Repair benches, labs and salons keep asking us for a magnifier lamp: a big lens with light all round it, on a jointed arm clamped to the desk. You pull it over the work with one hand, let go, and it stays there. It should magnify at least 2x, have a clear opening at least 105 mm across, and leave 80 mm free under the head when the work is in focus. Light is full or half, and the head stays under 220 mm across.

The lens centre has to reach 1 m from the clamp. At 600 mm out, the head's underside must go anywhere from 100 to 500 mm above the bench. Moving the arm shouldn't change the head's tilt by more than 2 degrees. A definite push should shift it, 3 to 10 N, so a sleeve doesn't. The head needs 90 degrees of tilt in all, and 90 degrees of roll each way. No loose cord over the work, please. The clamp must take desks from 10 to 45 mm. Many customers already have brackets with sockets for a 12.7 mm pin, 40 mm deep, so the arm must drop into those too. Keep the whole thing under 3 kg. It's for dry indoor use (IP20) and runs off the plug-in adapter we already buy: 24 V DC, 12 W, 5.5 x 2.1 plug.

We expect to sell 20,000 a year. We're a lamp maker, so hard tooling is fine at that number, but we have no welding shop, and assembly is by hand at benches.

# The design

The lens comes first, because its weight sets everything behind it. With the image at 250 mm, 5 dioptres magnify 1 + 5/4 = 2.25 times, and the work sits 1000/(5 + 4) = 111 mm from the lens. The head's underside is about 14 mm below the lens's middle, which leaves 97 mm for hands. A 3 dioptre lens gives only 1.75 times. An 8 dioptre lens leaves about 69 mm. So I buy a 127 mm, 5 dioptre glass lens of 445 g, and the housing's opening shows 120 mm of it.

**A kilogram at arm's length**

I estimate the head, neck and half of the upper tubes at 1.0 kg. On an upper arm of 490 mm that is 10 N x 0.49 m = 4.9 Nm. The lower arm, 480 mm, carries about 15 N at its end, or 7.2 Nm. A counterweight 150 mm behind the lower pivot would need 4.9 kg, which breaks the mass limit by itself. Friction alone would have to hold all 7.2 Nm, so lifting the head would take 14.4/0.48 = 30 N, three times the limit. Springs it is, on two parallelograms, because a single tube would tip the head with every move.

The lower springs run from horns 71 mm above the foot pivot to a bar 238 mm up the arm. They are 12 mm outside, of 1.5 mm wire, with 97 coils: 0.45 N/mm. With 18.5 N of wound-in tension each pulls 60 N with the arm level, on a lever of 67.5 mm, so the pair gives 8.1 Nm against 7.2. The upper pair (13 mm, 1.7 mm wire, 95 coils, 22 N wound in) pulls 63 N each on 39.5 mm: 5.0 Nm against 4.9. Where they are shortest, the lower springs are still stretched by 8 mm and the upper ones by 26 mm, so none goes slack.

Real springs miss the weight's curve somewhere, so friction has to cover the difference. One M5 bolt with a wing knob squeezes the whole elbow through fibre washers. At 500 N and a friction of 0.25, two faces on a 5 mm radius would give each arm only about 1.2 Nm. With both arms level, the upper one would then give way to (1.2 + 0.1)/0.49 = 2.7 N downward, and the lower one to (1.2 - 0.9)/0.48 = 0.6 N upward. So the bench tightens the knob to 1.2 Nm, with a forked bit in a torque driver. That squeezes the elbow with about 1,200 N and gives each arm 3.0 Nm.

**Room for springs and cord**

The tubes are 10 mm square steel with a 1 mm wall. Springs inside them would need a much fatter tube, so they stay outside, where they can also be hooked on by hand. At the foot, each lower spring passes between the rear tube and a side tube, with 0.8 mm free on one side and 0.5 mm on the other. That sets the side tubes' inner faces 36.6 mm apart there. At the elbow they only have to clear the plates, so two slight bends beyond the spring bar bring each tube in by 10.2 mm.

The cord runs inside the rear tube and the top tube. A 3 mm cord can't pass a 4 mm bolt in an 8 mm bore, so it goes in and out through the tube walls, inboard of the pivots. Open-ended notches let it be threaded straight through first; moulded guides then close the ends. The guide at the wrist has a heel that lands on the tube below and stops the upper arm 64 degrees below level.

Base cheeks, elbow plates and neck plates are 1.5 mm steel from press tools, powder-coated. The cheeks are riveted to the post, since we can't weld. Most pivots are M4 bolts with square necks in square holes, so the tube turns on a plain shank between nylon washers and doesn't work the lock nut loose. The foot bolt is M5 and hardened, because it reaches out over spacers to the side tubes.

**Holding on to the desk**

Stretched flat, the arm tips its post with about 14 Nm: 7.2 and 4.9 from the two arms, the rest from the head's overhang and the foot's offset. With the elbow squeezed to 3.0 Nm, as the brief's push needs, the head gives way downward only at (3.0 + 0.1)/0.49 = 6.3 N, which adds 6.3 x 1.165 = 7.3 Nm. The 12.7 mm pin then bends at 21,000/201 = 104 MPa, and at perhaps twice that in its sharp shoulder, still well under the 355 MPa where S355 steel yields. It turns in a nylon bush and lifts out, so it also fits the customers' brackets.

The clamp is an aluminium die casting, cored from the sides, with its top jaw milled flat. The worst case is the arm stretched along the desk's edge and pushed down: the jaw is only about 27 mm wide, so the M8 screw must hold roughly 21 Nm / 0.0135 m = 1,560 N. That takes about 2.5 Nm, or 52 N on a cross bar 48 mm out. The pressure disc stops turning when it meets the desk, and the screw's tip turns in it.

**One knob for tilt and roll**

Two knobs at the neck would be simpler to design, but they'd have to be set in turn while the other hand holds the head. Instead, one knob squeezes the neck plates onto two moulded half bearings. These turn on the bolt for tilt and pinch a 10 mm spindle for roll. Their faces against the plates are only 10 mm across; wider ones would hold tilt much harder than roll. The bolt lies in a groove in the spindle, so a slack knob can't drop the head. A lug limits the roll, to save the cord. A third, upright pivot in the zinc knuckle turns the head sideways. It is a hollow M10 lamp tube that passes the cord, with a disc spring pressing about 250 N on fibre washers.

**The head**

The LEDs sit in a ring outside the lens: 48 of them in eight strings of six, at about 36 mA a string. That is 8 x 0.036 x 24 = 6.9 W. The board's edges lie against the aluminium housing, which takes the heat; how warm the LEDs then run is to be measured. An opaque ABS barrel carries the lens and keeps the LEDs from shining into its edge. The opal polycarbonate cover has its own four screws and comes off without disturbing the lens. One button, read by a small controller on the board, steps through full, half and off.

**Building it**

At 20,000 a year the castings, mouldings and press tools all make sense, and bolts and studs are cold-headed. Lens, adapter, nuts, most washers and small screws are bought.

The cheeks get their spring studs and are riveted to the post. The rear tube, already threaded with cord, goes in, then the elbow plates and the upper tubes. One side tube takes the spring bar, the lower springs slip over its free end, and the second side tube closes it. Neck and head follow, then the cover once the cord is soldered. The upper springs are hooked on last. The cord's socket is wired on at the very end, because it wouldn't pass through the tubes.

**Against the brief**

- Magnification, opening, free height: met, at 2.25 times, 120 mm and 97 mm.
- Head under 220 mm: met; 192 mm over the tail.
- Reach of 1 m: met, at 1,165 mm. That is more than needed, and the clamp pays for it in tipping moment.
- Height at 600 mm out: met, from about 18 to 900 mm.
- Tilt within 2 degrees: missed on paper, and to be tested. Near the stops the pivot lines of a parallelogram's tubes close to about 10 mm apart, where 0.2 mm of play in one pivot shows as about 1 degree. Each parallelogram has four, so I expect a miss there: the bolts must fit closer, in their square holes as well as their round ones, and paint must be kept out of both. How close is still to be worked out, because each bolt also has to pass through two plates whose holes never line up exactly.
- Stays put: met on paper. The lower springs are 1.1 Nm too strong at the forward stop, and as much too weak where the arm leans back, against 3.0 Nm of friction. With the elbow at only 500 N it would be 1.2 Nm, which is thin. Rolled on its side, the head pulls about 7.5 x 0.09 = 0.7 Nm on its turning pivot, whose fibre washers hold about 2 x 250 x 0.25 x 0.0078 = 1.0 Nm.
- Push of 3 to 10 N: missed sideways, where it takes under 3 N, since the swivel has no brake. Square to each arm it is met on paper: at 3.0 Nm the lower arm yields to (3.0 ± 1.1)/0.48, or 4.0 to 8.5 N, and the upper one to (3.0 ± 0.6)/0.49, or 4.9 to 7.3 N. Straight up or down it is missed where both arms stand steep: 600 mm out, with the upper arm on its lower stop, lifting takes (3.0 - 0.4)/(0.49 x 0.44) = 12 N. Springs that balance more closely, and so need less friction, must be worked out before release. All of this hangs on the knob's 1.2 Nm, which a customer must also be able to reach by hand, and this is to be tested. A brake would need 3 x 1.165 = 3.5 Nm, in customers' brackets too, so I ask the buyer: may it turn freely?
- Tilt and roll: met, at 194 degrees in all and over 130 degrees each way. Whether the small tilt faces hold the head with the knob finger-tight, even against the 12 N or more that it may take to move the arm, is to be tested.
- Cord: met along the tubes, missed at the elbow and wrist, where short loops let the joints move. Whether these may stay is a second question for the buyer.
- Desks and sockets: met; the clamp closes right up and opens to 57 mm, and the pin is 36 mm long.
- Mass: met, at about 2.4 kg: 1.0 for the head, neck and half of the upper tubes, 0.5 for the other tubes, 0.2 for the springs and 0.7 for the rest.
- Adapter, IP20: met; full light takes about 7 W of the adapter's 12 W, and no gap in the head is wider than the button's 8 mm hole, where IP20 allows 12.5 mm. Half light and evenness are to be tested, since the program draws the board without its LEDs and circuit.
- Spring life is to be tested too, since a broken spring lets the head drop. I estimate 1,170 MPa in the lower springs' loops at the forward stop, where each pulls 64 N, and 1,140 MPa in the upper ones' at their lower stop, where each pulls 83 N. Wire only 0.1 mm thinner would bring about 1,440 and 1,350 MPa, and 1,440 is close to what the wire allows.

The model that follows doesn't have the closer bolts or the better balanced springs yet. I won't release it until they are in, the elbow's knob, the neck, the head's tilt, the light and the springs have passed their tests and the buyer has answered about the swivel and the cord.

design.py (build123d, millimetres) builds the pieces and their assembly, and ends with product, the parts list, where each made piece names the folder of its shop programs. Part 1 of 2:

FILE: design.py
"""LED magnifier on a spring-balanced parallelogram arm, with desk clamp."""
import math

from build123d import *


def way(degrees):
    """A direction in the arm's plane."""
    return Vector(math.cos(math.radians(degrees)), 0, math.sin(math.radians(degrees)))


# Clamp: origin on the socket's axis in the top face, x toward the desk
CLAMP_TOP, CLAMP_TURN, SCREW_TURN = 120, 78, -8
CLAMP_BACK, CLAMP_THROAT, CLAMP_NOSE, CLAMP_HIGH, CLAMP_WIDE = -13, 14, 63, 86, 28
JAW_THICK, JAW_GAP, LOWER_JAW_WIDE = 12, 61, 22
CLAMP_RIB, JAW_STOCK = 5, 0.6
SCREW_X, SCREW_D, SCREW_LONG, SCREW_THREAD, SCREW_BOSS_D, SCREW_BOSS = 36, 8, 84, 71, 9, 11.5  # M8
SCREW_TIP_D, SCREW_PEEN_D, SCREW_PEEN = 4.5, 6.5, 1
DISC_D, DISC_THICK, DISC_DISH, DISC_HOLE = 25, 2, 1.6, 4.8
BAR_D, BAR_HOLE, BAR_LONG, BAR_END, BAR_OUT, BAR_UP = 4, 4.2, 65, 6, 48, 6.5
SOCKET_D, SOCKET_DEEP, SOCKET_POINT = 16, 35, 4.8
BUSH_BORE, BUSH_LONG, BUSH_FLANGE_D, BUSH_FLANGE = 12.9, 34, 19, 2
BARB, BARB_WIDE, BARB_AT, BARB_HOLE, TONGUE = 0.6, 2.4, 30, 4, 14
PIN_D, PIN_LONG = 12.7, 36  # the 1/2 inch pin of lamp brackets
POST_D, POST_HIGH, POST_ROUND = 14, 32.5, 11.5  # a shoulder from stock bar
RIVET_D, RIVET_HOLE, RIVET_HEAD_D, RIVET_AT = 4, 4.1, 5.9, (19, 28)  # flush in both cheeks

# Arms: pivots in the x, z plane
TUBE, TUBE_WALL, TUBE_CORNER, TUBE_END = 10, 1, 1.5, 5  # stock section
SHEET, SHEET_BEND, WASHER, FOOT_WASHER, SPACER, SPACER_D = 1.5, 2.3, 0.8, 1, 9.8, 10
PIVOT_D, PIVOT_HOLE, KNOB_BOLT_D, KNOB_HOLE = 4, 4.2, 5, 5.2  # M4; M5 at the knobs and the foot
BOLT_HEAD_D, BOLT_HEAD, BOLT_CROWN, BOLT_NECK = 8.5, 2, 1.2, 1.4
PIVOT_BOLT, FOOT_BOLT, NECK_BOLT, ELBOW_BOLT, TOP_SCREW, BOLT_POINT = 21.5, 64.5, 28, 45, 40.5, 0.5
SCREW_HEAD_D, SCREW_HEAD, SLOT = 8, 2.4, 1.2
LOWER_LONG, LOWER_ANGLE, LOWER_ANCHOR = 480, 130, 238
UPPER_LONG, UPPER_ANGLE, UPPER_ANCHOR = 490, -8, 240
LINK, RISE, HORN_RISE, NECK_REACH = Vector(-40, 0, 16), Vector(0, 0, 40), Vector(-2, 0, 71), Vector(36, 0, 10)
POST, FOOT = Vector(0, 0, CLAMP_TOP + BUSH_FLANGE), Vector(39, 0, 147)
RIVETS = [POST + Vector(0, 0, z) for z in RIVET_AT]
ELBOW = FOOT + way(LOWER_ANGLE) * LOWER_LONG
WRIST = ELBOW + way(UPPER_ANGLE) * UPPER_LONG
HORN, NECK = FOOT + HORN_RISE, WRIST + NECK_REACH
SPRING_BAR, SPRING_PIN = FOOT + way(LOWER_ANGLE) * LOWER_ANCHOR, ELBOW + way(UPPER_ANGLE) * UPPER_ANCHOR
HORN_JOGGLE, NECK_JOGGLE = (24, 1.8, 6), (12, 2.5, 20)  # start, step, angle
INSIDE = TUBE / 2 + WASHER  # the plates' faces, from the middle plane
OUTSIDE = INSIDE + SHEET
FORK = INSIDE + 0.2  # the cheeks' inner faces, with room for the rear tube's paint and scatter
CHEEK = FORK + SHEET
SIDE_AT_ELBOW = OUTSIDE + WASHER  # the side tubes' inner faces
SIDE_AT_FOOT = CHEEK + FOOT_WASHER + SPACER
HORN_FACE, NECK_FACE = CHEEK + HORN_JOGGLE[1], OUTSIDE + NECK_JOGGLE[1]
KINK_AT, KINK_RUN, KINK_R, KINK = 258, 202, 100, SIDE_AT_FOOT - SIDE_AT_ELBOW
UPPER_LOWEST = -64  # the wrist guide's heel stops the upper arm here, with its springs clear of the side tubes
CORD_D = 3
GROMMET_HOLE, GROMMET_D, GROMMET_LIP, GROMMET_AT = 5, 6.8, 0.9, 14
NOTCH, NOTCH_TO, CHANNEL, CHANNEL_AT, CHANNEL_SLOPE = 6, 17.5, 3.7, 7.7, 20  # the cord's way out of a tube's end
HOOD, HOOD_TO, NOSE, NOSE_TOP = 9.2, 23, -9, 7.5
PLUG_WIDE, PLUG_HIGH, PLUG_RIBS, PLUG_REACH, PLUG_FLANGE = 7.4, 7.5, 8.1, 4.4, 1

# Springs and their anchors
LOWER_SPRING, UPPER_SPRING = (12, 1.5), (13, 1.7)  # outside, wire
LOWER_COILS, UPPER_COILS = 97, 95
LOWER_TENSION, UPPER_TENSION = 18.5, 22  # newtons of initial tension, wound in; with it each pair carries its arm's weight
ANCHOR_D, ANCHOR_ROOT, ANCHOR_GROOVE = 8, 6.5, 2
STUD_LONG, STUD_GROOVE_AT, STUD_TAIL_D, STUD_PEEN_D, STUD_PEEN = 5.5, 2.5, 4, 5.5, 1
ROLLER_LONG, ROLLER_GROOVE_AT, SPIGOT_D, SPIGOT = 9.5, 7, 5, 6
LOWER_SPRING_Y = HORN_FACE + STUD_GROOVE_AT

# Knobs and neck
KNOB_HUB_D, KNOB_HUB, KNOB_HIGH, KNOB_SPAN, KNOB_WING = 13, 12, 21, 32, 4.4
INSERT_D, INSERT_LONG, LOCK_WASHER = 6, 8, 1.2  # M5 heat-set insert and DIN 127 washer
SPINDLE_D, SPINDLE_DROP, BEARING_R, BEARING_GAP, HEEL, LUG, LUG_R = 10, 6.3, 10, 0.3, 6.8, 4, 8
TILT_FACE_D, TILT_FACE = 10, 0.3
PEG, PEG_X, PEG_Y = 2, 3.6, 5
KNUCKLE_X, KNUCKLE_D, KNUCKLE_TOP, KNUCKLE_HUB = 28, 25, 9.3, 7.5
SPINDLE_LONG = KNUCKLE_X + BEARING_R + 0.3 + LUG
NIPPLE_D, NIPPLE_FLATS, NIPPLE_BORE, NIPPLE_LONG = 10, 9, 7.5, 25  # M10x1 lamp tube
THRUST_D, THRUST_WASHER, KEY_WASHER, DISC_SPRING_GAP = 20, 2, 1, 0.7  # the disc spring is 1.15 high when free, and presses 250 N
TILT, ROLL, YAW = 5, 10, -57.5

# Head: origin on the lens's axis in the housing's lower edge, the tail toward -x
HEAD_R, HEAD_RIM, CREST_R, CREST, OPENING_R, HEAD_WALL = 85, 18, 68.5, 26.5, 60.5, 2
TAIL_X, TAIL_R, TAIL_TOP, TAIL_WALL, TAIL_SPREAD = -92, 14.5, 16, 2.5, 26
BOSS_TOP, BOSS_WIDE, SHOULDER, SHOULDER_WIDE = 40, 31, 33, 72
SEAM_R, SEAM_AT, SEAM, SEAM_DEEP = 150, 75, 0.6, 0.4
LENS_D, LENS_EDGE, LENS_BULGE, LENS_Z = 127, 3.7, 10.2, 11
LENS_RING_IN, LENS_RING_OUT, LENS_RING, LENS_RING_Z, LENS_SEAT = 122.4, 127.4, 3, 14.6, 17.2  # foam, squeezed by a third
BOARD_IN, BOARD_OUT, BOARD, BOARD_Z = 67, 81.5, 1.6, 8
EAR, EAR_WIDE, EAR_SCREW_R, EAR_THREAD, LEDGE, BARREL_R = 2.5, 9, 75, 7.5, 1.6, 65.4
EAR_SCREWS = [place.position for place in PolarLocations(EAR_SCREW_R, 4, 45)]
COVER_WALL, COVER_PROUD, COVER_PLAY, COVER_RIM, COVER_SCREW_R, COVER_SCREW_Z = 2, 1, 0.3, 5, 69, -0.2
COVER_SCREWS = [place.position for place in PolarLocations(COVER_SCREW_R, 4)]
GRIP_PINS, GRIP_PIN_D = [(-78.6, -3.2), (-78.2, -9.3), (-74.1, -6)], 3
SWITCH_R, SWITCH_ANGLE, SWITCH_HIGH, PLUNGER_D, BUTTON_D, BUTTON_FLANGE_D = 76, 60, 9.5, 3.5, 7, 9  # under the rim, at the user's right hand
WIRE_PADS = [(-73.5, -21.5), (-75, -17)]  # plus and minus
JACK_D, JACK_BARREL, JACK_DEEP = 10, 5.5, 9.5  # DC plug and socket 5.5 x 2.1

UP, DOWN = (Align.CENTER, Align.CENTER, Align.MIN), (Align.CENTER, Align.CENTER, Align.MAX)


def belt(*wheels):
    """The face inside a line that runs anticlockwise round circles (x, y, radius); a negative radius is an inside corner."""
    runs = []
    for (x0, y0, r0), (x1, y1, r1) in zip(wheels, wheels[1:] + wheels[:1]):
        a = math.atan2(y1 - y0, x1 - x0) - math.acos((r0 - r1) / math.hypot(x1 - x0, y1 - y0))
        out = Vector(math.cos(a), math.sin(a))
        runs.append(Edge.make_line(Vector(x0, y0) + out * r0, Vector(x1, y1) + out * r1))
    return Face(Wire(runs + [Edge.make_tangent_arc(a @ 1, a % 1, b @ 0) for a, b in zip(runs, runs[1:] + runs[:1])]))


def revolved(*points):
    """A solid of revolution about z from corners (radius, z) or (radius, z, fillet)."""
    section = Face(Wire.make_polygon([(r, 0, z) for r, z, *_ in points]))
    for r, z, radius in (point for point in points if len(point) == 3):
        section = section.fillet_2d(radius, section.vertices().sort_by_distance((r, 0, z))[:1])
    return Solid.revolve(section, 360, Axis.Z)


def ring(bore, outside, high):
    with BuildPart() as part:
        Cylinder(outside / 2, high, align=UP)
        Hole(bore / 2)
    return part.part


# Clamp

def clamp_hollows():
    """What the two side cores leave open, on either side of the middle rib: channels inside the C, and pockets under the lower jaw."""
    floor, rib = -JAW_THICK - JAW_GAP, CLAMP_RIB / 2
    with BuildPart() as channels:
        with BuildSketch(Plane.XZ):
            Polygon((75, -5.2), (10.5, -6.2), (10.5, -41.5), (-7.5, -42.5), (-7.5, -45), (-1, floor + 9), (75, floor + 7), align=None)
            fillet(vertices().group_by(Axis.X)[0] + vertices().filter_by_position(Axis.X, -2, 20), 1)
        extrude(amount=-CLAMP_WIDE)
        with BuildSketch(Plane.XY):
            Polygon((-9, rib + 0.5), (75, rib - 1), (75, 9.2), (10, 7.7), (-9, 6.2), align=None)
        extrude(amount=-CLAMP_HIGH, mode=Mode.INTERSECT)
        fillet(channels.edges().filter_by(lambda edge: abs((edge @ 0).Y - (edge @ 1).Y) < 2.5 and edge.center().X < 70), 0.8)
        mirror(about=Plane.XZ)
    with BuildPart() as pockets:
        with BuildSketch(Plane.XY.offset(-CLAMP_HIGH - 1)), Locations((18, -4), (18, 4)):
            RectangleRounded(23, 4, 1.5)
        extrude(amount=8, taper=2)
        with BuildSketch(Plane.XY.offset(-CLAMP_HIGH - 1)), Locations((7.2, 0)):
            RectangleRounded(5.2, 13, 1.5)
        extrude(amount=19.5, taper=2)
    return channels.part, pockets.part


def socket_room():
    return revolved((0, 0), (SOCKET_D / 2, 0), (SOCKET_D / 2, -SOCKET_DEEP), (0, -SOCKET_DEEP - SOCKET_POINT))


def make_clamp_body(milled=True):
    floor, half = -JAW_THICK - JAW_GAP, CLAMP_WIDE / 2
    with BuildPart() as body:
        with BuildSketch(Plane.XZ) as side:
            Polygon((CLAMP_BACK, 0), (CLAMP_BACK, -34), (3, -CLAMP_HIGH), (SCREW_X + 12, -CLAMP_HIGH), (SCREW_X + 12, floor), (CLAMP_THROAT, floor),
                    (CLAMP_THROAT, -JAW_THICK - JAW_STOCK), (CLAMP_NOSE, -JAW_THICK - JAW_STOCK), (CLAMP_NOSE, -3.5), (CLAMP_THROAT, 0), align=None)
            fillet(side.vertices().filter_by(lambda v: (v.X, v.Y) != (CLAMP_THROAT, 0)), 1.5)
        extrude(amount=half, both=True, taper=1.5)
        with BuildSketch(Plane.XY) as plan:
            Polygon((CLAMP_BACK - 1, -8), (12, -half), (CLAMP_NOSE + 1, -half), (CLAMP_NOSE + 1, half), (12, half), (CLAMP_BACK - 1, 8), align=None)
            fillet(plan.vertices().group_by(Axis.X)[-1], 5)
        extrude(amount=-CLAMP_HIGH, mode=Mode.INTERSECT)
        with BuildSketch(Plane.YZ):
            Polygon((0, 1), (half - 4.5, 1), (half, -4), (half - 0.3, -JAW_THICK - 1), (LOWER_JAW_WIDE / 2, floor), (LOWER_JAW_WIDE / 2 - 1, -CLAMP_HIGH - 1), (0, -CLAMP_HIGH - 1), align=None)
            mirror(about=Plane.YZ)
        extrude(amount=CLAMP_NOSE + 1, both=True, mode=Mode.INTERSECT)
        with BuildSketch(Plane.XY.offset(floor + 1)), Locations((SCREW_X, 0)):  # the lower jaw's round nose
            Rectangle(20, CLAMP_WIDE, align=(Align.MIN, Align.CENTER))
            Circle(LOWER_JAW_WIDE / 2 + 0.2, mode=Mode.SUBTRACT)
        extrude(amount=-20, mode=Mode.SUBTRACT)
        add([*clamp_hollows(), socket_room()], mode=Mode.SUBTRACT)
        with Locations((SCREW_X, 0, floor + 1)):
            Cylinder(SCREW_D / 2, 20, align=DOWN, mode=Mode.SUBTRACT)
        with Locations(Plane.YZ.shift_origin((0, 0, -BARB_AT))):
            Cylinder(BARB_HOLE / 2, CLAMP_THROAT + 1, align=UP, mode=Mode.SUBTRACT)
        if milled:  # the top jaw lies flat on the desk
            with BuildSketch(Plane.XZ), Locations((CLAMP_THROAT + 0.1, -JAW_THICK)):
                RectangleRounded(CLAMP_NOSE, 10, 1.5, align=(Align.MIN, Align.MAX))
            extrude(amount=CLAMP_WIDE, both=True, mode=Mode.SUBTRACT)
    return body.part


def bush_slits():
    """They free the tongue that carries the barb."""
    with BuildPart() as slits:
        with BuildSketch(Plane.XZ.offset(-SOCKET_D / 2)), Locations((-2.6, -BUSH_LONG), (2.6, -BUSH_LONG)):
            Rectangle(1.4, 2 * TONGUE)
        extrude(amount=SOCKET_D / 2 - 2, taper=1.5)
    return slits.part


def make_socket_bush():
    with BuildPart() as bush:
        Cylinder(BUSH_FLANGE_D / 2, BUSH_FLANGE, align=UP)
        fillet(bush.edges().sort_by(Axis.Z)[-1], 0.8)
        Cylinder(SOCKET_D / 2, BUSH_LONG, align=DOWN)
        chamfer(bush.edges().sort_by(Axis.Z)[0], 0.5)
        with BuildSketch(Plane.YZ), Locations((SOCKET_D / 2, -BARB_AT)):
            Polygon((-0.5, -1.4), (-0.1, -1.4), (BARB, 0.8), (BARB, 1.3), (-0.5, 1.3), align=None)
        extrude(amount=BARB_WIDE / 2, both=True)
        Hole(BUSH_BORE / 2)
        add(bush_slits(), mode=Mode.SUBTRACT)
    return bush.part


def make_clamp_screw(peened=True):
    """The disc sits on the shoulder at z = 0."""
    neck = DISC_THICK + 0.2
    with BuildPart() as screw:
        Cylinder(SCREW_D / 2, SCREW_THREAD, align=DOWN)
        Cylinder(SCREW_D / 2 - 0.4, SCREW_LONG, align=DOWN)
        with Locations((0, 0, -SCREW_LONG)):
            Cylinder(SCREW_BOSS_D / 2, SCREW_BOSS, align=UP)
        fillet(screw.edges().sort_by(Axis.Z)[0], 1)
        Cylinder(SCREW_TIP_D / 2, neck if peened else neck + SCREW_PEEN * (SCREW_PEEN_D / SCREW_TIP_D) ** 2, align=UP)
        if peened:
            with Locations((0, 0, neck)):
                Cylinder(SCREW_PEEN_D / 2, SCREW_PEEN, align=UP)
        with Locations(Plane.YZ.shift_origin((0, 0, BAR_UP - SCREW_LONG))):
            Cylinder(BAR_HOLE / 2, SCREW_BOSS_D + 1, mode=Mode.SUBTRACT)
    return screw.part


def disc_section(reach):
    """The dished sheet, out to that radius."""
    with BuildSketch(Plane.XZ) as section:
        with BuildLine():
            FilletPolyline(*[(r, z + DISC_THICK / 2) for r, z in ((0, 0), (5, 0), (9.5, DISC_DISH), (reach, DISC_DISH))], radius=5)
        trace(line_width=DISC_THICK)
    return section.sketch


def make_pressure_disc():
    with BuildPart() as disc:
        revolve(disc_section(DISC_D / 2).faces(), Axis.Z)
        Hole(DISC_HOLE / 2)
    return disc.part


def make_cross_bar(upset=True):
    flare = (BAR_END**2 + BAR_END * BAR_D + BAR_D**2) / 3 / BAR_D**2  # wire in each millimetre of the upset end
    with BuildPart() as bar:
        with Locations((0, 0, BAR_LONG - BAR_END / 2)):
            Sphere(BAR_END / 2)
            Cylinder(BAR_D / 2, BAR_LONG - BAR_END / 2 + (0 if upset else BAR_END * (flare - 1)), align=DOWN)
        if upset:
            Cone(BAR_END / 2, BAR_D / 2, BAR_END, align=UP)
    return bar.part


# Base, plates and tubes

def make_swivel_post():
    with BuildPart() as post:
        Cylinder(POST_D / 2, POST_HIGH, align=UP)
        Cylinder(PIN_D / 2, PIN_LONG, align=DOWN)
        chamfer(post.edges().sort_by(Axis.Z)[0], 1)
        with Locations(*[(0, side * (FORK + 2), POST_ROUND) for side in (-1, 1)]):
            Box(POST_D, 4, POST_HIGH, align=UP, mode=Mode.SUBTRACT)
        with Locations(*[(0, 0, z) for z in RIVET_AT]):
            Cylinder(RIVET_HOLE / 2, POST_D, rotation=(90, 0, 0), mode=Mode.SUBTRACT)
    return post.part


def make_base_rivet(riveted=True):
    """As set, it fills its hole and both countersinks."""
    sink = (RIVET_HEAD_D - RIVET_HOLE) / 2
    head = [(0, CHEEK), (RIVET_HEAD_D / 2, CHEEK), (RIVET_HOLE / 2, CHEEK - sink)]
    if riveted:
        return revolved(*head, *[(r, -z) for r, z in head[::-1]])
    return revolved(*head, (RIVET_D / 2, CHEEK - sink - 0.05), (RIVET_D / 2, -CHEEK - 1.2), (0, -CHEEK - 1.2))


def cheek_outline():
    with BuildSketch() as outline:
        add(belt((0, 0, 5.5), (-14, 16, -5.5), (HORN_RISE.X, HORN_RISE.Z, 5.5), (LINK.X, LINK.Z, 6.5), (LINK.X - 3.5, -10, 3)))
        Circle(KNOB_HOLE / 2, mode=Mode.SUBTRACT)
        with Locations((HORN_RISE.X, HORN_RISE.Z)):
            Circle(PIVOT_HOLE / 2, mode=Mode.SUBTRACT)
        with Locations((LINK.X, LINK.Z)):
            Rectangle(PIVOT_HOLE, PIVOT_HOLE, mode=Mode.SUBTRACT)
    return outline.sketch


def elbow_outline():
    with BuildSketch() as outline:
        add(belt((0, 0, 7), (-17.5, 18.5, -3.5), (RISE.X, RISE.Z, 6.5), (LINK.X, LINK.Z, 8.5)))
        Circle(KNOB_HOLE / 2, mode=Mode.SUBTRACT)
        with Locations((RISE.X, RISE.Z)):
            Circle(PIVOT_HOLE / 2, mode=Mode.SUBTRACT)
        with Locations((LINK.X, LINK.Z)):
            Rectangle(PIVOT_HOLE, PIVOT_HOLE, mode=Mode.SUBTRACT)
    return outline.sketch


def neck_outline():
    with BuildSketch() as outline:
        add(belt((0, 0, 6), (NECK_REACH.X, NECK_REACH.Z - 2, 10.5), (RISE.X, RISE.Z, 6), (21, 9.5, -2)))
        with Locations((0, 0), (RISE.X, RISE.Z)):
            Rectangle(PIVOT_HOLE, PIVOT_HOLE, mode=Mode.SUBTRACT)
        with Locations((NECK_REACH.X, NECK_REACH.Z)):
            Rectangle(KNOB_HOLE, KNOB_HOLE, mode=Mode.SUBTRACT)
    return outline.sketch


def joggled(outline, across, start, step, angle, hand):
    """A plate that steps outward along the x of the plane across. Hand 1 is the near one, -1 its mirror image."""
    end = start + step / math.tan(math.radians(angle))
    with BuildPart() as plate:
        with BuildSketch(across):
            with BuildLine():
                FilletPolyline(*[(u, hand * (w + SHEET / 2)) for u, w in ((-20, 0), (start, 0), (end, step), (90, step))], radius=SHEET_BEND + SHEET / 2)
            trace(line_width=SHEET)
        extrude(amount=60, both=True)
        extrude(outline, amount=10, both=True, mode=Mode.INTERSECT)
    return plate.part


CHEEK_RIVETS = [((rivet - FOOT).X, (rivet - FOOT).Z) for rivet in RIVETS]


def cheek(hand):
    with BuildPart() as plate:
        add(joggled(cheek_outline(), Plane.YZ, *HORN_JOGGLE, hand))
        with Locations(*[Plane((x, y, hand * SHEET), z_dir=(0, 0, hand)) for x, y in CHEEK_RIVETS]):
            CounterSinkHole(RIVET_HOLE / 2, RIVET_HEAD_D / 2, 2 * SHEET, 90)
    return plate.part


def make_near_cheek():
    return cheek(1)


def make_far_cheek():
    return cheek(-1)


def make_near_neck_plate():
    return joggled(neck_outline(), Plane.XZ, *NECK_JOGGLE, 1)


def make_far_neck_plate():
    return joggled(neck_outline(), Plane.XZ, *NECK_JOGGLE, -1)


def make_elbow_plate():
    with BuildPart() as plate:
        extrude(elbow_outline(), amount=SHEET)
    return plate.part


def tube_section():
    with BuildSketch(Plane.YZ.offset(-TUBE_END)) as section:
        RectangleRounded(TUBE, TUBE, TUBE_CORNER)
        RectangleRounded(TUBE - 2 * TUBE_WALL, TUBE - 2 * TUBE_WALL, TUBE_CORNER - TUBE_WALL, mode=Mode.SUBTRACT)
    return section.sketch

# Each tube runs along x from its first pivot. Holes: x, the way they are drilled, diameter, walls
TUBE_HOLES = {
    "rear": [(0, (0, 0, 1), PIVOT_HOLE, 2), (LOWER_LONG, (0, 0, 1), PIVOT_HOLE, 2), (GROMMET_AT, (0, 1, 0), GROMMET_HOLE, 1)],
    "bottom": [(0, (0, 0, 1), KNOB_HOLE, 2), (UPPER_LONG, (0, 0, 1), PIVOT_HOLE, 2), (UPPER_ANCHOR, (0, 0, 1), PIVOT_HOLE, 2)],
    "top": [(0, (0, 0, 1), PIVOT_HOLE, 2), (UPPER_LONG, (0, 0, 1), PIVOT_HOLE, 2)],
    "side": [(LOWER_ANCHOR, (0, 0, 1), KNOB_HOLE, 1)]}
SIDE_SQUARES = [(0, 0), (LOWER_LONG, -KINK)]  # x and z of the holes for the bolts' necks
NOTCHES = {"rear": [LOWER_LONG], "top": [0, UPPER_LONG]}  # the pivots at whose ends the wall toward +y is open for the cord


def drills(holes):
    return [Solid.make_cylinder(d / 2, walls * TUBE, Plane(Vector(x, 0, 0) - Vector(along) * TUBE, z_dir=along)) for x, along, d, walls in holes]


def straight_tube(long, holes, notches=()):
    with BuildPart() as tube:
        extrude(tube_section(), amount=long + 2 * TUBE_END)
        add(drills(holes), mode=Mode.SUBTRACT)
        for x in notches:
            with BuildSketch(Plane.XZ.offset(-TUBE / 2)), Locations((x, 0)):
                SlotCenterToCenter(2 * NOTCH_TO, NOTCH)
            extrude(amount=2 * TUBE_WALL, mode=Mode.SUBTRACT)
    return tube.part

def make_rear_tube():
    return straight_tube(LOWER_LONG, TUBE_HOLES["rear"], NOTCHES["rear"])


def make_bottom_tube():
    return straight_tube(UPPER_LONG, TUBE_HOLES["bottom"])


def make_top_tube():
    return straight_tube(UPPER_LONG, TUBE_HOLES["top"], NOTCHES["top"])


def make_side_tube():
    """Two slight bends bring it in, toward -z, to the elbow."""
    with BuildPart() as tube:
        with BuildLine() as path:
            FilletPolyline((-TUBE_END, 0, 0), (KINK_AT, 0, 0), (KINK_AT + KINK_RUN, 0, -KINK), (LOWER_LONG + TUBE_END, 0, -KINK), radius=KINK_R)
        sweep(tube_section(), path.wire())
        add(drills(TUBE_HOLES["side"]), mode=Mode.SUBTRACT)
        for x, z in SIDE_SQUARES:
            with Locations((x, 0, z)):
                Box(KNOB_HOLE, KNOB_HOLE, 2 * TUBE, mode=Mode.SUBTRACT)
    return tube.part


def plug_shank():
    """Clears the smallest bore; four ribs with a lead-in crush to fit it."""
    with BuildPart() as shank:
        with BuildSketch() as plan:
            with Locations((-TUBE_END - 0.5, 0)):
                Rectangle(TUBE_END + 0.5 + PLUG_REACH, PLUG_WIDE, align=(Align.MIN, Align.CENTER))
            fillet(plan.vertices().group_by(Axis.X)[-1], 1.2)
        extrude(amount=PLUG_HIGH / 2, both=True, taper=1)
        with BuildSketch(Plane.XZ.offset(-3.15), Plane.XZ.offset(3.15)):
            Polygon((-TUBE_END - 0.5, 0), (3, 0), (3, PLUG_HIGH / 2), (1, PLUG_RIBS / 2), (-TUBE_END - 0.5, PLUG_RIBS / 2), align=None)
            mirror(about=Plane.XZ)
        extrude(amount=0.3, both=True)
    return shank.part


def make_tube_plug():
    """Pushed in to its flange, where its window clears either size of bolt, which then keeps it in."""
    with BuildPart() as plug:
        add(plug_shank())
        with BuildSketch(), Locations((-TUBE_END - PLUG_FLANGE / 2, 0)):
            Rectangle(PLUG_FLANGE, TUBE - 0.6)
        extrude(amount=TUBE / 2 - 0.3, both=True)
        fillet(plug.edges().filter_by(Axis.X).group_by(Axis.X)[0], TUBE_CORNER)
        with BuildSketch():
            RectangleRounded(KNOB_HOLE + 0.2, KNOB_HOLE + 0.1, 0.3)
        extrude(amount=TUBE / 2, both=True, taper=-0.7, mode=Mode.SUBTRACT)
    return plug.part


def make_grommet():
    """Lines a hole in a tube's wall, whose outer face lies at z = 0."""
    with BuildPart() as grommet:
        with Locations((0, 0, GROMMET_LIP / 2), (0, 0, -TUBE_WALL - GROMMET_LIP / 2)):
            Cylinder(GROMMET_D / 2, GROMMET_LIP)
        Cylinder(GROMMET_HOLE / 2, TUBE_WALL, align=DOWN)
        Hole(CORD_D / 2 + 0.05)
    return grommet.part


CORD_WAY = Plane((0, CHANNEL_AT, 0), x_dir=(0, 0, 1), z_dir=Vector(-1, 0, 0).rotate(Axis.Z, -CHANNEL_SLOPE))  # about a tube's pivot; z runs out of the tube
LEVEL = Rot(0, 0, CHANNEL_SLOPE)  # a guide's own x runs along its channel


def guide_channel():
    """The cord's straight way under the hood."""
    with BuildPart() as channel:
        with BuildSketch(CORD_WAY.offset(-22)):
            RectangleRounded(CHANNEL - 0.2, CHANNEL, 1)
        extrude(amount=60, taper=-0.6)
    return channel.part


def cord_guide(heel):
    """Slides along the cord into the tube's end and lines the notch; the pivot bolt keeps it in."""
    top = TUBE / 2
    with BuildPart() as guide:
        with BuildSketch() as side:
            Polygon((HOOD_TO, top), (HOOD_TO, top + 1), (13, HOOD), (5, HOOD), (3.5, NOSE_TOP), (NOSE, NOSE_TOP), (NOSE, -heel), (-TUBE_END, -heel), (-TUBE_END, top), align=None)
            fillet(side.vertices().filter_by_position(Axis.Y, NOSE_TOP, HOOD).filter_by(lambda v: not 0 < v.X < 6), 3)
            fillet(side.vertices().group_by(Axis.Y)[0].sort_by(Axis.X)[0], 1)
        extrude(amount=TUBE / 2, taper=1)
        mirror(about=Plane.XY)
        add(plug_shank())
        with BuildSketch():  # lines the notch
            Polygon((-TUBE_END - 1, 3), (NOTCH_TO - 0.5, 3), (NOTCH_TO - 0.5, top + 0.5), (-TUBE_END - 1, top + 0.5), align=None)
        extrude(amount=NOTCH / 2 - 0.1, both=True)
        with BuildSketch(Plane.XY.offset(0.8)), Locations((NOSE + 1.5, 1.5 - heel)):  # cores out the nose from both sides
            RectangleRounded(1.9, heel + top - 1, 0.6, align=(Align.MIN, Align.MIN))
        mirror(extrude(amount=top, taper=-1, mode=Mode.SUBTRACT), about=Plane.XY, mode=Mode.SUBTRACT)
        Hole(PIVOT_HOLE / 2 + 0.1)
        add(guide_channel(), mode=Mode.SUBTRACT)
    with BuildPart() as level:
        add(LEVEL * guide.part)
    return level.part


def make_cord_guide():
    return cord_guide(TUBE / 2 - 0.5)


def make_wrist_guide():
    """Its heel comes down on the bottom tube."""
    return cord_guide(RISE.Z * way(UPPER_LOWEST).X - TUBE / 2)


# Bolts, spacers and springs

def square_neck_bolt(d, long):
    with BuildPart() as bolt:
        Cylinder(BOLT_HEAD_D / 2, BOLT_HEAD, align=UP)
        fillet(bolt.edges().sort_by(Axis.Z)[-1], BOLT_CROWN)
        Box(d, d, BOLT_NECK, align=DOWN)
        Cylinder(d / 2, long, align=DOWN)
        chamfer(bolt.edges().sort_by(Axis.Z)[0], BOLT_POINT)
    return bolt.part


def make_pivot_bolt():
    return square_neck_bolt(PIVOT_D, PIVOT_BOLT)


def make_foot_bolt():
    return square_neck_bolt(KNOB_BOLT_D, FOOT_BOLT)


def make_neck_bolt():
    return square_neck_bolt(KNOB_BOLT_D, NECK_BOLT)


def make_elbow_bolt():
    return square_neck_bolt(KNOB_BOLT_D, ELBOW_BOLT)


def slotted_screw(long):
    with BuildPart() as screw:
        Cylinder(SCREW_HEAD_D / 2, SCREW_HEAD, align=UP)
        fillet(screw.edges().sort_by(Axis.Z)[-1], BOLT_CROWN)
        with Locations((0, 0, SCREW_HEAD)):
            Box(SCREW_HEAD_D, SLOT, SLOT, align=DOWN, mode=Mode.SUBTRACT)
        Cylinder(PIVOT_D / 2, long, align=DOWN)
        chamfer(screw.edges().sort_by(Axis.Z)[0], BOLT_POINT)
    return screw.part


def make_top_screw():
    """The top tube turns on its plain shank."""
    return slotted_screw(TOP_SCREW)


def make_spacer():
    with BuildPart() as spacer:
        Cylinder(SPACER_D / 2, SPACER, align=UP)
        chamfer(spacer.edges().filter_by(GeomType.CIRCLE), 0.4)
        Hole(KNOB_HOLE / 2)
    return spacer.part


def groove(z):
    """The seat of a spring's loop."""
    return Pos(0, 0, z - ANCHOR_GROOVE / 2) * ring(ANCHOR_ROOT, ANCHOR_D + 1, ANCHOR_GROOVE)


def make_spring_roller():
    with BuildPart() as roller:
        Cylinder(ANCHOR_D / 2, ROLLER_LONG, align=UP)
        Hole(PIVOT_HOLE / 2)
        add(groove(ROLLER_GROOVE_AT), mode=Mode.SUBTRACT)
    return roller.part


def make_spring_stud(peened=True):
    with BuildPart() as stud:
        Cylinder(ANCHOR_D / 2, STUD_LONG, align=UP)
        fillet(stud.edges().sort_by(Axis.Z)[-1], 1)
        add(groove(STUD_GROOVE_AT), mode=Mode.SUBTRACT)
        Cylinder(STUD_TAIL_D / 2, SHEET if peened else SHEET + STUD_PEEN * (STUD_PEEN_D / STUD_TAIL_D) ** 2, align=DOWN)
        if peened:
            with Locations((0, 0, -SHEET)):
                Cylinder(STUD_PEEN_D / 2, STUD_PEEN, align=DOWN)
    return stud.part


def make_spring_bar():
    with BuildPart() as bar:
        Cylinder(ANCHOR_D / 2, 2 * SIDE_AT_FOOT)
        Cylinder(SPIGOT_D / 2, 2 * (SIDE_AT_FOOT + SPIGOT))
        add([groove(side * LOWER_SPRING_Y) for side in (-1, 1)], mode=Mode.SUBTRACT)
    return bar.part


def loop_ends(start, end, wire):
    """Where the loops bear, behind the grooves whose middles are start and end."""
    beyond = (end - start).normalized() * (ANCHOR_ROOT + wire) / 2
    return start - beyond, end + beyond


SIDES = (Vector(0, -1, 0), Vector(0, 1, 0))  # near and far
LOWER_LOOPS = [loop_ends(HORN + s * LOWER_SPRING_Y, SPRING_BAR + s * LOWER_SPRING_Y, LOWER_SPRING[1]) for s in SIDES]
UPPER_LOOPS = [loop_ends(ELBOW + RISE + s * (OUTSIDE + ROLLER_GROOVE_AT), SPRING_PIN + s * (TUBE / 2 + ROLLER_GROOVE_AT), UPPER_SPRING[1]) for s in SIDES]
LOWER_FITTED, UPPER_FITTED = [(end - start).length for start, end in (LOWER_LOOPS[0], UPPER_LOOPS[0])]


def make_lower_spring():
    outside, wire = LOWER_SPRING
    return ring(outside - 2 * wire, outside, LOWER_FITTED)


def make_upper_spring():
    outside, wire = UPPER_SPRING
    return ring(outside - 2 * wire, outside, UPPER_FITTED)


# Knobs and neck

def knob_hollow():
    """The seat of the insert, and room for the bolt's end."""
    return revolved((0, 0), (INSERT_D / 2, 0), (INSERT_D / 2, INSERT_LONG), (INSERT_D / 2 - 0.2, KNOB_HUB - 2, 0.6), (0, KNOB_HUB - 2))


def make_wing_knob():
    with BuildPart() as knob:
        Cone(KNOB_HUB_D / 2, KNOB_HUB_D / 2 - 1.2, KNOB_HUB, align=UP)
        fillet(knob.edges().sort_by(Axis.Z)[-1], 2)
        with BuildSketch(Plane.XZ) as wing:
            Polygon((-5, 1), (5, 1), (KNOB_SPAN / 2, 12), (KNOB_SPAN / 2, KNOB_HIGH), (-KNOB_SPAN / 2, KNOB_HIGH), (-KNOB_SPAN / 2, 12), align=None)
            fillet(wing.vertices().filter_by_position(Axis.Y, 10, KNOB_HIGH), 3.5)
        extrude(amount=KNOB_WING / 2, both=True, taper=3)
        with Locations(*[(x, side * (KNOB_WING / 2 + 11.4), 15.5) for x in (-9, 9) for side in (-1, 1)]):  # dimples for the fingers
            Sphere(12, mode=Mode.SUBTRACT)
        add(knob_hollow(), mode=Mode.SUBTRACT)
    return knob.part


def make_half_bearing():
    """Two alike meet at the heel, z = 0, above the bolt, and pinch the spindle; the ledge at the rear end stops its lug."""
    thick, low = NECK_FACE - SHEET, -SPINDLE_DROP - SPINDLE_D / 2 - 2
    with BuildPart() as half:
        with BuildSketch() as outline:
            Circle(BEARING_R)
            Rectangle(2 * BEARING_R, -low, align=(Align.CENTER, Align.MAX))
            fillet(outline.vertices().group_by(Axis.Y)[0], 1.8)
        extrude(amount=thick - TILT_FACE, taper=0.7)
        Cylinder(TILT_FACE_D / 2, thick, align=UP)
        with Locations((0, -0.9, 0)):
            Box(2 * (BEARING_R + LUG + 0.3), 7, 3.8, align=(Align.CENTER, Align.MIN, Align.MIN))
        with Locations((0, HEEL, 0)):
            Box(40, 40, BEARING_GAP, align=(Align.CENTER, Align.MAX, Align.MIN), mode=Mode.SUBTRACT)
        with Locations((0, -SPINDLE_DROP, 0)):
            Cylinder(SPINDLE_D / 2, 40, rotation=(0, 90, 0), mode=Mode.SUBTRACT)
        Cone(KNOB_HOLE / 2, KNOB_HOLE / 2 + 0.1, thick, align=UP, mode=Mode.SUBTRACT)
        with BuildSketch(Plane.XY.offset(thick)):
            SlotArc(Edge.make_circle(6.6, start_angle=10, end_angle=170), 2.6)
        extrude(amount=-5.5, taper=1, mode=Mode.SUBTRACT)
        with BuildSketch(Plane.XY.offset(thick)), Locations((0, low + 3)):
            SlotOverall(2 * BEARING_R - 4, 2.4)
        extrude(amount=-2.6, taper=1, mode=Mode.SUBTRACT)
        with Locations((PEG_X, PEG_Y, BEARING_GAP)):
            Cylinder(PEG / 2, PEG + BEARING_GAP, align=DOWN)
        with Locations((-PEG_X, PEG_Y, 0)):
            Cylinder(PEG / 2 + 0.15, 3, align=UP, mode=Mode.SUBTRACT)
    return half.part


def spindle_hollow():
    """What the side core leaves open."""
    return Rot(0, -90, 0) * revolved((0, KNUCKLE_D / 2 + 0.5), (2.1, KNUCKLE_D / 2 + 0.5, 1), (2.7, SPINDLE_LONG + 5), (0, SPINDLE_LONG + 5))


def make_knuckle():
    """Origin where the spindle's axis meets the head's pivot."""
    r = KNUCKLE_D / 2
    with BuildPart() as knuckle:
        add(revolved((0, -SPINDLE_DROP), (r - 0.3, -SPINDLE_DROP), (r, 0), (r - 0.3, KNUCKLE_TOP), (0, KNUCKLE_TOP)))
        fillet(knuckle.edges().sort_by(Axis.Z)[-1], 0.8)
        with BuildSketch(Plane.YZ):
            Circle(SPINDLE_D / 2)
        extrude(amount=-SPINDLE_LONG)
        with Locations(Plane.YZ.offset(-KNUCKLE_X)):  # the neck bolt lies in this groove
            Torus(SPINDLE_DROP, KNOB_HOLE / 2, mode=Mode.SUBTRACT)
        with BuildSketch(), Locations((LUG / 2 - SPINDLE_LONG, 0)):
            Rectangle(LUG, LUG)
        extrude(amount=-LUG_R, taper=1.5)
        add(revolved((0, KNUCKLE_HUB), (7, KNUCKLE_HUB), (7.3, -3, 0.8), (9.7, -3, 0.8), (10.2, KNUCKLE_TOP), (0, KNUCKLE_TOP)), mode=Mode.SUBTRACT)
        add(spindle_hollow(), mode=Mode.SUBTRACT)
        Hole(NIPPLE_D / 2)
    return knuckle.part


def make_cord_bush():
    r = NIPPLE_BORE / 2
    with BuildPart() as bush:
        Cylinder(NIPPLE_D / 2, 1.8, align=UP)
        fillet(bush.edges().sort_by(Axis.Z)[-1], 1)
        add(revolved((0, 0), (r + 0.1, 0), (r + 0.1, -3), (r + 0.3, -4), (r - 0.2, -6), (0, -6)))  # its ring squeezes into the lamp tube
        Hole(CORD_D / 2 + 0.1)
    return bush.part


def key_washer_outline():
    with BuildSketch() as outline:
        Circle(THRUST_D / 2)
        RectangleRounded(NIPPLE_D + 0.2, NIPPLE_FLATS + 0.15, 2.8, mode=Mode.SUBTRACT)
    return outline.sketch


def make_key_washer():
    """The lamp tube's flats keep it from turning, so that nothing rubs on the disc spring or undoes the nut."""
    with BuildPart() as washer:
        extrude(key_washer_outline(), amount=KEY_WASHER)
    return washer.part


# Head

def tail_outline(inset):
    return belt((TAIL_X, 0, TAIL_R - inset), (-72, -TAIL_SPREAD + 6, 6 - inset), (-72, TAIL_SPREAD - 6, 6 - inset))


def tail_body(inset, high):
    with BuildPart() as tail:
        extrude(tail_outline(inset), amount=high, taper=2)
        Cylinder(BOARD_OUT - 3, high, align=UP, mode=Mode.SUBTRACT)
    return tail.part


def housing_room():
    """All that the core forms."""
    seat, r = BOARD_Z + BOARD, HEAD_R - HEAD_WALL
    with BuildPart() as pocket:  # inside the boss and its shoulders
        with BuildSketch(Plane.YZ.offset(-HEAD_R)):
            Polygon((0, seat + 2), (29.5, seat + 2), (29, 22.5), (15.5, SHOULDER - 2.5), (13, BOSS_TOP - 3), (0, BOSS_TOP - 3), align=None)
            mirror(about=Plane.YZ)
        extrude(amount=20)
        with BuildSketch(Plane.XZ):
            Polygon((-HEAD_R, seat), (-71, seat), (-73.8, BOSS_TOP), (-HEAD_R, BOSS_TOP), align=None)
        extrude(amount=HEAD_R, both=True, mode=Mode.INTERSECT)
        add(revolved((0, seat), (r - 2.7, seat), (r - 4.2, BOSS_TOP), (0, BOSS_TOP)), mode=Mode.INTERSECT)
    with BuildPart() as room:
        add(revolved((0, 0), (r, 0), (r - 0.5, seat), (r - 2.5, seat), (r - 2.9, HEAD_RIM, 1.5), (70.3, CREST - 3, 1), (69.7, seat), (67.5, seat), (67.1, 20, 0.8), (65.3, 20, 0.8),
                     (BARREL_R - 0.6, LENS_SEAT), (0, LENS_SEAT)))
        add([tail_body(HEAD_WALL, TAIL_TOP - TAIL_WALL), pocket.part])
        with Locations((TAIL_X, 0, TAIL_TOP - TAIL_WALL)):
            Cone(KNUCKLE_D / 2 + 2.6, KNUCKLE_D / 2 + 3.6, BOSS_TOP - HEAD_WALL, align=UP, mode=Mode.SUBTRACT)
        with Locations((0, 0, seat)), Locations(EAR_SCREWS):
            Cone(3, 3.6, 14, align=UP, mode=Mode.SUBTRACT)
    return room.part


def make_head_housing(tapped=True):
    with BuildPart() as boss:
        with BuildSketch(Plane.YZ.offset(-CREST_R)) as front:
            with BuildLine():
                Polyline((0, BOSS_TOP), (BOSS_WIDE / 2, BOSS_TOP), (BOSS_WIDE / 2 + 2.5, SHOULDER), (BOSS_WIDE / 2 + 4.5, SHOULDER))
                RadiusArc((BOSS_WIDE / 2 + 4.5, SHOULDER), (SHOULDER_WIDE / 2 + 6, HEAD_RIM), -45)
                Polyline((SHOULDER_WIDE / 2 + 6, HEAD_RIM), (0, HEAD_RIM))
                mirror(about=Plane.YZ)
            make_face()
            fillet(front.vertices().filter_by_position(Axis.Y, SHOULDER - 1, BOSS_TOP).filter_by(lambda v: abs(v.X) > 1), 1.5)
        extrude(amount=-20)
        with BuildSketch(Plane.XZ) as side:
            Polygon((-90, HEAD_RIM), (-CREST_R - 0.5, HEAD_RIM), (-CREST_R - 0.5, CREST), (-CREST_R - 1, SHOULDER - 0.5), (-CREST_R - 3.5, BOSS_TOP + 1), (-90, BOSS_TOP + 1), align=None)
        extrude(amount=HEAD_R, both=True, mode=Mode.INTERSECT)
        add(revolved((0, HEAD_RIM), (HEAD_R - 1.5, HEAD_RIM), (HEAD_R - 3, BOSS_TOP + 1), (0, BOSS_TOP + 1)), mode=Mode.INTERSECT)
        with BuildSketch(Plane.XY.offset(HEAD_RIM)), Locations((9.2 - CREST_R, 0)), GridLocations(1, BOSS_WIDE + 43, 1, 2):  # the shoulders stand back
            Rectangle(20, 40)
        extrude(amount=BOSS_TOP, taper=-6, mode=Mode.SUBTRACT)
    with BuildPart() as housing:
        with BuildSketch(Plane.XZ) as section:
            with BuildLine():
                Polyline((CREST_R, CREST), (OPENING_R, LENS_SEAT + 1), (OPENING_R - 0.1, LENS_SEAT), (OPENING_R - 0.1, 0), (HEAD_R, 0), (HEAD_R - 0.5, HEAD_RIM))
                RadiusArc((HEAD_R - 0.5, HEAD_RIM), (CREST_R, CREST), -60)
            make_face()
            fillet(section.vertices().filter_by(lambda v: v.X >= CREST_R - 0.1 and v.Y > 1), 1)
        crown = revolve(axis=Axis.Z)
        with BuildPart(mode=Mode.SUBTRACT):  # the two seams across the crown
            with Locations((0, SEAM_AT + SEAM_R, HEAD_RIM - 1), (0, -SEAM_AT - SEAM_R, HEAD_RIM - 1)):
                add(ring(2 * (SEAM_R - SEAM), 2 * SEAM_R, CREST))
            add(Pos(0, 0, -SEAM_DEEP) * crown, mode=Mode.SUBTRACT)
        add([tail_body(0, TAIL_TOP), boss.part])
        with Locations((TAIL_X, 0, TAIL_TOP)):
            Cone(KNUCKLE_D / 2 + 0.6, KNUCKLE_D / 2 + 1.3, BOSS_TOP - TAIL_TOP, align=UP, mode=Mode.SUBTRACT)
            Cone(NIPPLE_D / 2 + 0.1, NIPPLE_D / 2 + 0.3, 4, align=DOWN, mode=Mode.SUBTRACT)
        add(housing_room(), mode=Mode.SUBTRACT)
        if tapped:
            with Locations((0, 0, BOARD_Z + BOARD)), Locations(EAR_SCREWS):  # M3
                Cylinder(1.5, EAR_THREAD, align=UP, mode=Mode.SUBTRACT)
    return housing.part


def lens_sag(r):
    """How far a face of the lens stands out beyond its rim at that radius."""
    return LENS_BULGE * (1 - (2 * r / LENS_D) ** 2)

def make_lens_retainer():
    """An opaque barrel that shades the lens from the LEDs, and centres and carries it with its foam ring. Its ears press the board to the housing."""
    r, floor, top = LENS_D / 2, COVER_WALL - COVER_PROUD, LENS_SEAT - 0.6
    with BuildPart() as retainer:
        with BuildSketch(Plane.XY.offset(BOARD_Z)):
            with PolarLocations(EAR_SCREW_R - 6, 4, 45):
                SlotCenterToCenter(12, EAR_WIDE)
            add(belt((-COVER_SCREW_R, 0, 2), *[(x, y, GRIP_PIN_D / 2 + 0.3) for x, y in GRIP_PINS]))
            Circle(r + 1, mode=Mode.SUBTRACT)
        extrude(amount=-EAR)
        with Locations((0, 0, BOARD_Z)):
            with Locations(GRIP_PINS):
                Cone(GRIP_PIN_D / 2 - 0.05, GRIP_PIN_D / 2 + 0.05, BOARD_Z - floor - 0.3, align=DOWN)
            with Locations(COVER_SCREWS):  # bosses for the diffuser's screws
                Cone(2.4, 2.6, BOARD_Z - floor, align=DOWN)
        with BuildSketch(Plane.XY.offset(BOARD_Z)), PolarLocations(BARREL_R + 0.8, 4):
            Rectangle(3.6, 1.8)
        extrude(amount=floor - BOARD_Z, taper=1)
        add(revolved((r - 0.3, -COVER_PROUD), (BARREL_R - 0.4, -COVER_PROUD), (BARREL_R, BOARD_Z), (BARREL_R - 0.2, top), (r + 0.8, top), (r + 0.35, top - 0.8), (r + 0.25, LENS_Z), (r, LENS_Z),
                     (r - LEDGE, LENS_Z - lens_sag(r - LEDGE))))
        with Locations(EAR_SCREWS):
            Hole(1.7)
        with Locations(COVER_SCREWS):
            Hole(0.85)
    return retainer.part

def make_diffuser():
    """Closes the underside, stiffened by its rim."""
    inset = HEAD_WALL + COVER_PLAY
    with BuildPart() as cover:
        for less, z, mode in ((inset, -COVER_PROUD, Mode.ADD), (inset + 1.6, COVER_WALL - COVER_PROUD, Mode.SUBTRACT)):
            lean = 3 if mode == Mode.ADD else -1
            with Locations((0, 0, z)):
                Cone(HEAD_R - less, HEAD_R - less - (COVER_RIM - z) * math.tan(math.radians(lean)), COVER_RIM - z, align=UP, mode=mode)
            extrude(Pos(0, 0, z) * tail_outline(less), amount=COVER_RIM - z, taper=lean, mode=mode)
        Hole(BARREL_R)
        with Locations(*[Plane((at.X, at.Y, -COVER_PROUD), z_dir=(0, 0, -1)) for at in COVER_SCREWS]):
            CounterBoreHole(1.25, 2.4, COVER_SCREW_Z + COVER_PROUD, COVER_WALL)
        with PolarLocations(SWITCH_R, 1, SWITCH_ANGLE):
            Hole(BUTTON_D / 2 + 0.5)
    return cover.part


def make_lens_ring():
    """Drawn at its free thickness, midway between lens and seat."""
    return ring(LENS_RING_IN, LENS_RING_OUT, LENS_RING)


def make_led_board():
    """Its parts stand on top; it is fitted upside down."""
    with BuildPart() as board:
        add(ring(2 * BOARD_IN, 2 * BOARD_OUT, BOARD))
        with Locations(EAR_SCREWS):
            Hole(1.6)
    return board.part


def make_button():
    """Pressed on the switch's plunger, whose tip is at z = 0; it stands 2 proud of the diffuser, and its flange behind it."""
    r, bore = BUTTON_D / 2, PLUNGER_D / 2 - 0.03
    with BuildPart() as button:
        add(revolved((0, 1.5), (r - 0.1, 1.5, 1), (r, -2.8), (BUTTON_FLANGE_D / 2, -2.8), (BUTTON_FLANGE_D / 2, -4), (bore + 0.3, -4), (bore, -3.4), (bore, 0), (0, 0)))
    return button.part


# Bought parts

def make_lens():
    with BuildPart() as lens:
        with BuildSketch(Plane.XZ):
            with BuildLine():
                TangentArc((0, LENS_EDGE + LENS_BULGE), (LENS_D / 2, LENS_EDGE), tangent=(1, 0))
                Line((LENS_D / 2, LENS_EDGE), (LENS_D / 2, 0))
                TangentArc((0, -LENS_BULGE), (LENS_D / 2, 0), tangent=(1, 0))
                Line((0, -LENS_BULGE), (0, LENS_EDGE + LENS_BULGE))
            make_face()
        revolve(axis=Axis.Z)
    return lens.part


def pan_screw(d, long, head_d, head):
    with BuildPart() as screw:
        Cylinder(head_d / 2, head, align=UP)
        fillet(screw.edges().sort_by(Axis.Z)[-1], head / 2)
        with Locations((0, 0, head)):
            Box(d, d / 4, head, mode=Mode.SUBTRACT)
            Box(d / 4, d, head, mode=Mode.SUBTRACT)
        Cylinder(d / 2, long, align=DOWN)
    return screw.part


def hex_nut(d, flats, high, collar=0):
    with BuildPart() as nut:
        with BuildSketch():
            RegularPolygon(flats / 2, 6, major_radius=False)
        extrude(amount=high)
        Cylinder(flats / 2 - 0.2, high + collar, align=UP)
        Hole(d / 2)
    return nut.part


def make_insert():
    with BuildPart() as insert:
        Cylinder(INSERT_D / 2, INSERT_LONG, align=DOWN)
        Hole(KNOB_BOLT_D / 2)
    return insert.part


def make_disc_spring():
    """DIN 2093 C 20, drawn free, its outer edge on z = 0."""
    return revolved((10, 0), (10, 0.5), (5.1, 1.15), (5.1, 0.65))


def make_lamp_tube():
    with BuildPart() as tube:
        add(ring(NIPPLE_BORE, NIPPLE_D, NIPPLE_LONG))
        Box(NIPPLE_D + 1, NIPPLE_FLATS, NIPPLE_LONG, align=UP, mode=Mode.INTERSECT)
    return tube.part


def make_switch_body():
    with BuildPart() as body:
        Box(6, 6, 3.1, align=UP)
        Box(5.7, 5.7, 3.5, align=UP)
        with Locations((0, 0, 3.5)):
            with GridLocations(4.56, 4.56, 2, 2):
                Cylinder(0.42, 0.2, align=UP)
            Cylinder(PLUNGER_D / 2 + 0.1, 2.6, mode=Mode.SUBTRACT)
        with BuildSketch(Plane.XZ.offset(-2.25), Plane.XZ.offset(2.25)):  # the terminals
            Polygon((2.7, 1), (3.4, 1), (3.4, 0), (4.5, 0), (4.5, 0.3), (3.7, 0.3), (3.7, 1.3), (2.7, 1.3), align=None)
            mirror(about=Plane.YZ)
        extrude(amount=0.35, both=True)
    return body.part


def make_switch_plunger():
    with BuildPart() as plunger:
        with Locations((0, 0, SWITCH_HIGH)):
            Cylinder(PLUNGER_D / 2, SWITCH_HIGH - 2.7, align=DOWN)
        chamfer(plunger.edges().sort_by(Axis.Z)[-1], 0.15)
    return plunger.part


def make_adapter():
    """A slim one, lying on its side with the lead toward -y and the pins of a European plug."""
    with BuildPart() as adapter:
        Box(26, 62, 38, align=UP)
        fillet(adapter.edges(), 3)
        with BuildSketch(Plane.XZ.offset(-31)), Locations((0, 19)):
            Polygon((0, 17.6), (-6.8, 12.6), (-6.8, -12.6), (0, -17.6), (6.8, -12.6), (6.8, 12.6), align=None)
        extrude(amount=-17)
        with Locations((0, 57.5, 9.7), (0, 57.5, 28.3)):
            Cylinder(2, 19, rotation=(90, 0, 0))
        with Locations((0, -36, 19)):
            Cone(3.8, 2.8, 10, rotation=(90, 0, 0))
    return adapter.part


def make_adapter_plug():
    """Its barrel points to +z."""
    r = JACK_D / 2
    return revolved((0, -28), (2.5, -28), (r, -18), (r, 0), (JACK_BARREL / 2, 0), (JACK_BARREL / 2, JACK_DEEP), (1.05, JACK_DEEP), (1.05, 1), (0, 1))


def make_cord_socket():
    """Wired to the lamp's cord once that is through the arm; its mouth lies on z = 0."""
    r, bore = JACK_D / 2, JACK_BARREL / 2 + 0.05
    return revolved((0, 32), (2.5, 32), (r, 22), (r, 0), (bore, 0), (bore, JACK_DEEP + 0.5), (1.05, JACK_DEEP + 0.5), (1.05, 2), (0, 2))


# Places

def near(point, y=0):
    return Pos(point + SIDES[0] * y) * Rot(90, 0, 0)


def far(point, y=0):
    return Pos(point + SIDES[1] * y) * Rot(-90, 0, 0)


def both(y, *points):
    return [side(point, y) for point in points for side in (near, far)]


def hooked(start, end):
    return Plane(start, x_dir=SIDES[1].cross(end - start), z_dir=end - start).location


FLIP, ABOUT = Rot(180, 0, 0), Rot(0, 0, 180)
CLAMP = Pos(0, 0, CLAMP_TOP) * Rot(0, 0, CLAMP_TURN)
SCREW = CLAMP * Pos(SCREW_X, 0, SCREW_LONG - CLAMP_TOP) * Rot(0, 0, SCREW_TURN)
REAR_TUBE = near(FOOT + LINK) * Rot(0, 0, LOWER_ANGLE)
SIDE_TUBES = [side(FOOT, SIDE_AT_FOOT + TUBE / 2) * Rot(0, 0, turn) for side, turn in ((near, LOWER_ANGLE), (far, -LOWER_ANGLE))]
BOTTOM_TUBE, TOP_TUBE = [near(point) * Rot(0, 0, UPPER_ANGLE) for point in (ELBOW, ELBOW + RISE)]
GUIDES = [REAR_TUBE * Pos(LOWER_LONG, 0, 0) * Rot(0, 180, 0), TOP_TUBE, TOP_TUBE * Pos(UPPER_LONG, 0, 0) * Rot(0, 180, 0)]
GROMMET = REAR_TUBE * Pos(GROMMET_AT, -TUBE / 2, 0) * Rot(90, 0, 0)
PLUGS = [*SIDE_TUBES, *[tube * Pos(LOWER_LONG, 0, -KINK) * ABOUT for tube in SIDE_TUBES], REAR_TUBE, BOTTOM_TUBE, BOTTOM_TUBE * Pos(UPPER_LONG, 0, 0) * ABOUT]
KNOB_SEATS = [far(ELBOW, SIDE_AT_ELBOW + TUBE), far(NECK, NECK_FACE)]
KNOBS = [seat * Pos(0, 0, LOCK_WASHER) * Rot(0, 0, 90) for seat in KNOB_SEATS]
BEARING = Pos(NECK) * Rot(0, TILT, 0)
KNUCKLE = BEARING * Pos(KNUCKLE_X, 0, -SPINDLE_DROP) * Rot(ROLL, 0, 0)
PIVOT = KNUCKLE * Rot(0, 0, YAW) * Pos(0, 0, -SPINDLE_DROP - THRUST_WASHER)
UNDER_TAIL = PIVOT * Pos(0, 0, -TAIL_WALL) * FLIP
HEAD = PIVOT * Pos(-TAIL_X, 0, -TAIL_TOP)
EAR_SEATS = [HEAD * Pos(at.X, at.Y, BOARD_Z - EAR) * FLIP for at in EAR_SCREWS]
COVER_SEATS = [HEAD * Pos(at.X, at.Y, COVER_SCREW_Z) * FLIP for at in COVER_SCREWS]
SWITCH = HEAD * Rot(0, 0, SWITCH_ANGLE) * Pos(SWITCH_R, 0, BOARD_Z) * Rot(180, 0, 90)

ADAPTER = Rot(0, 0, 36.5) * Pos(3, 290, 0)
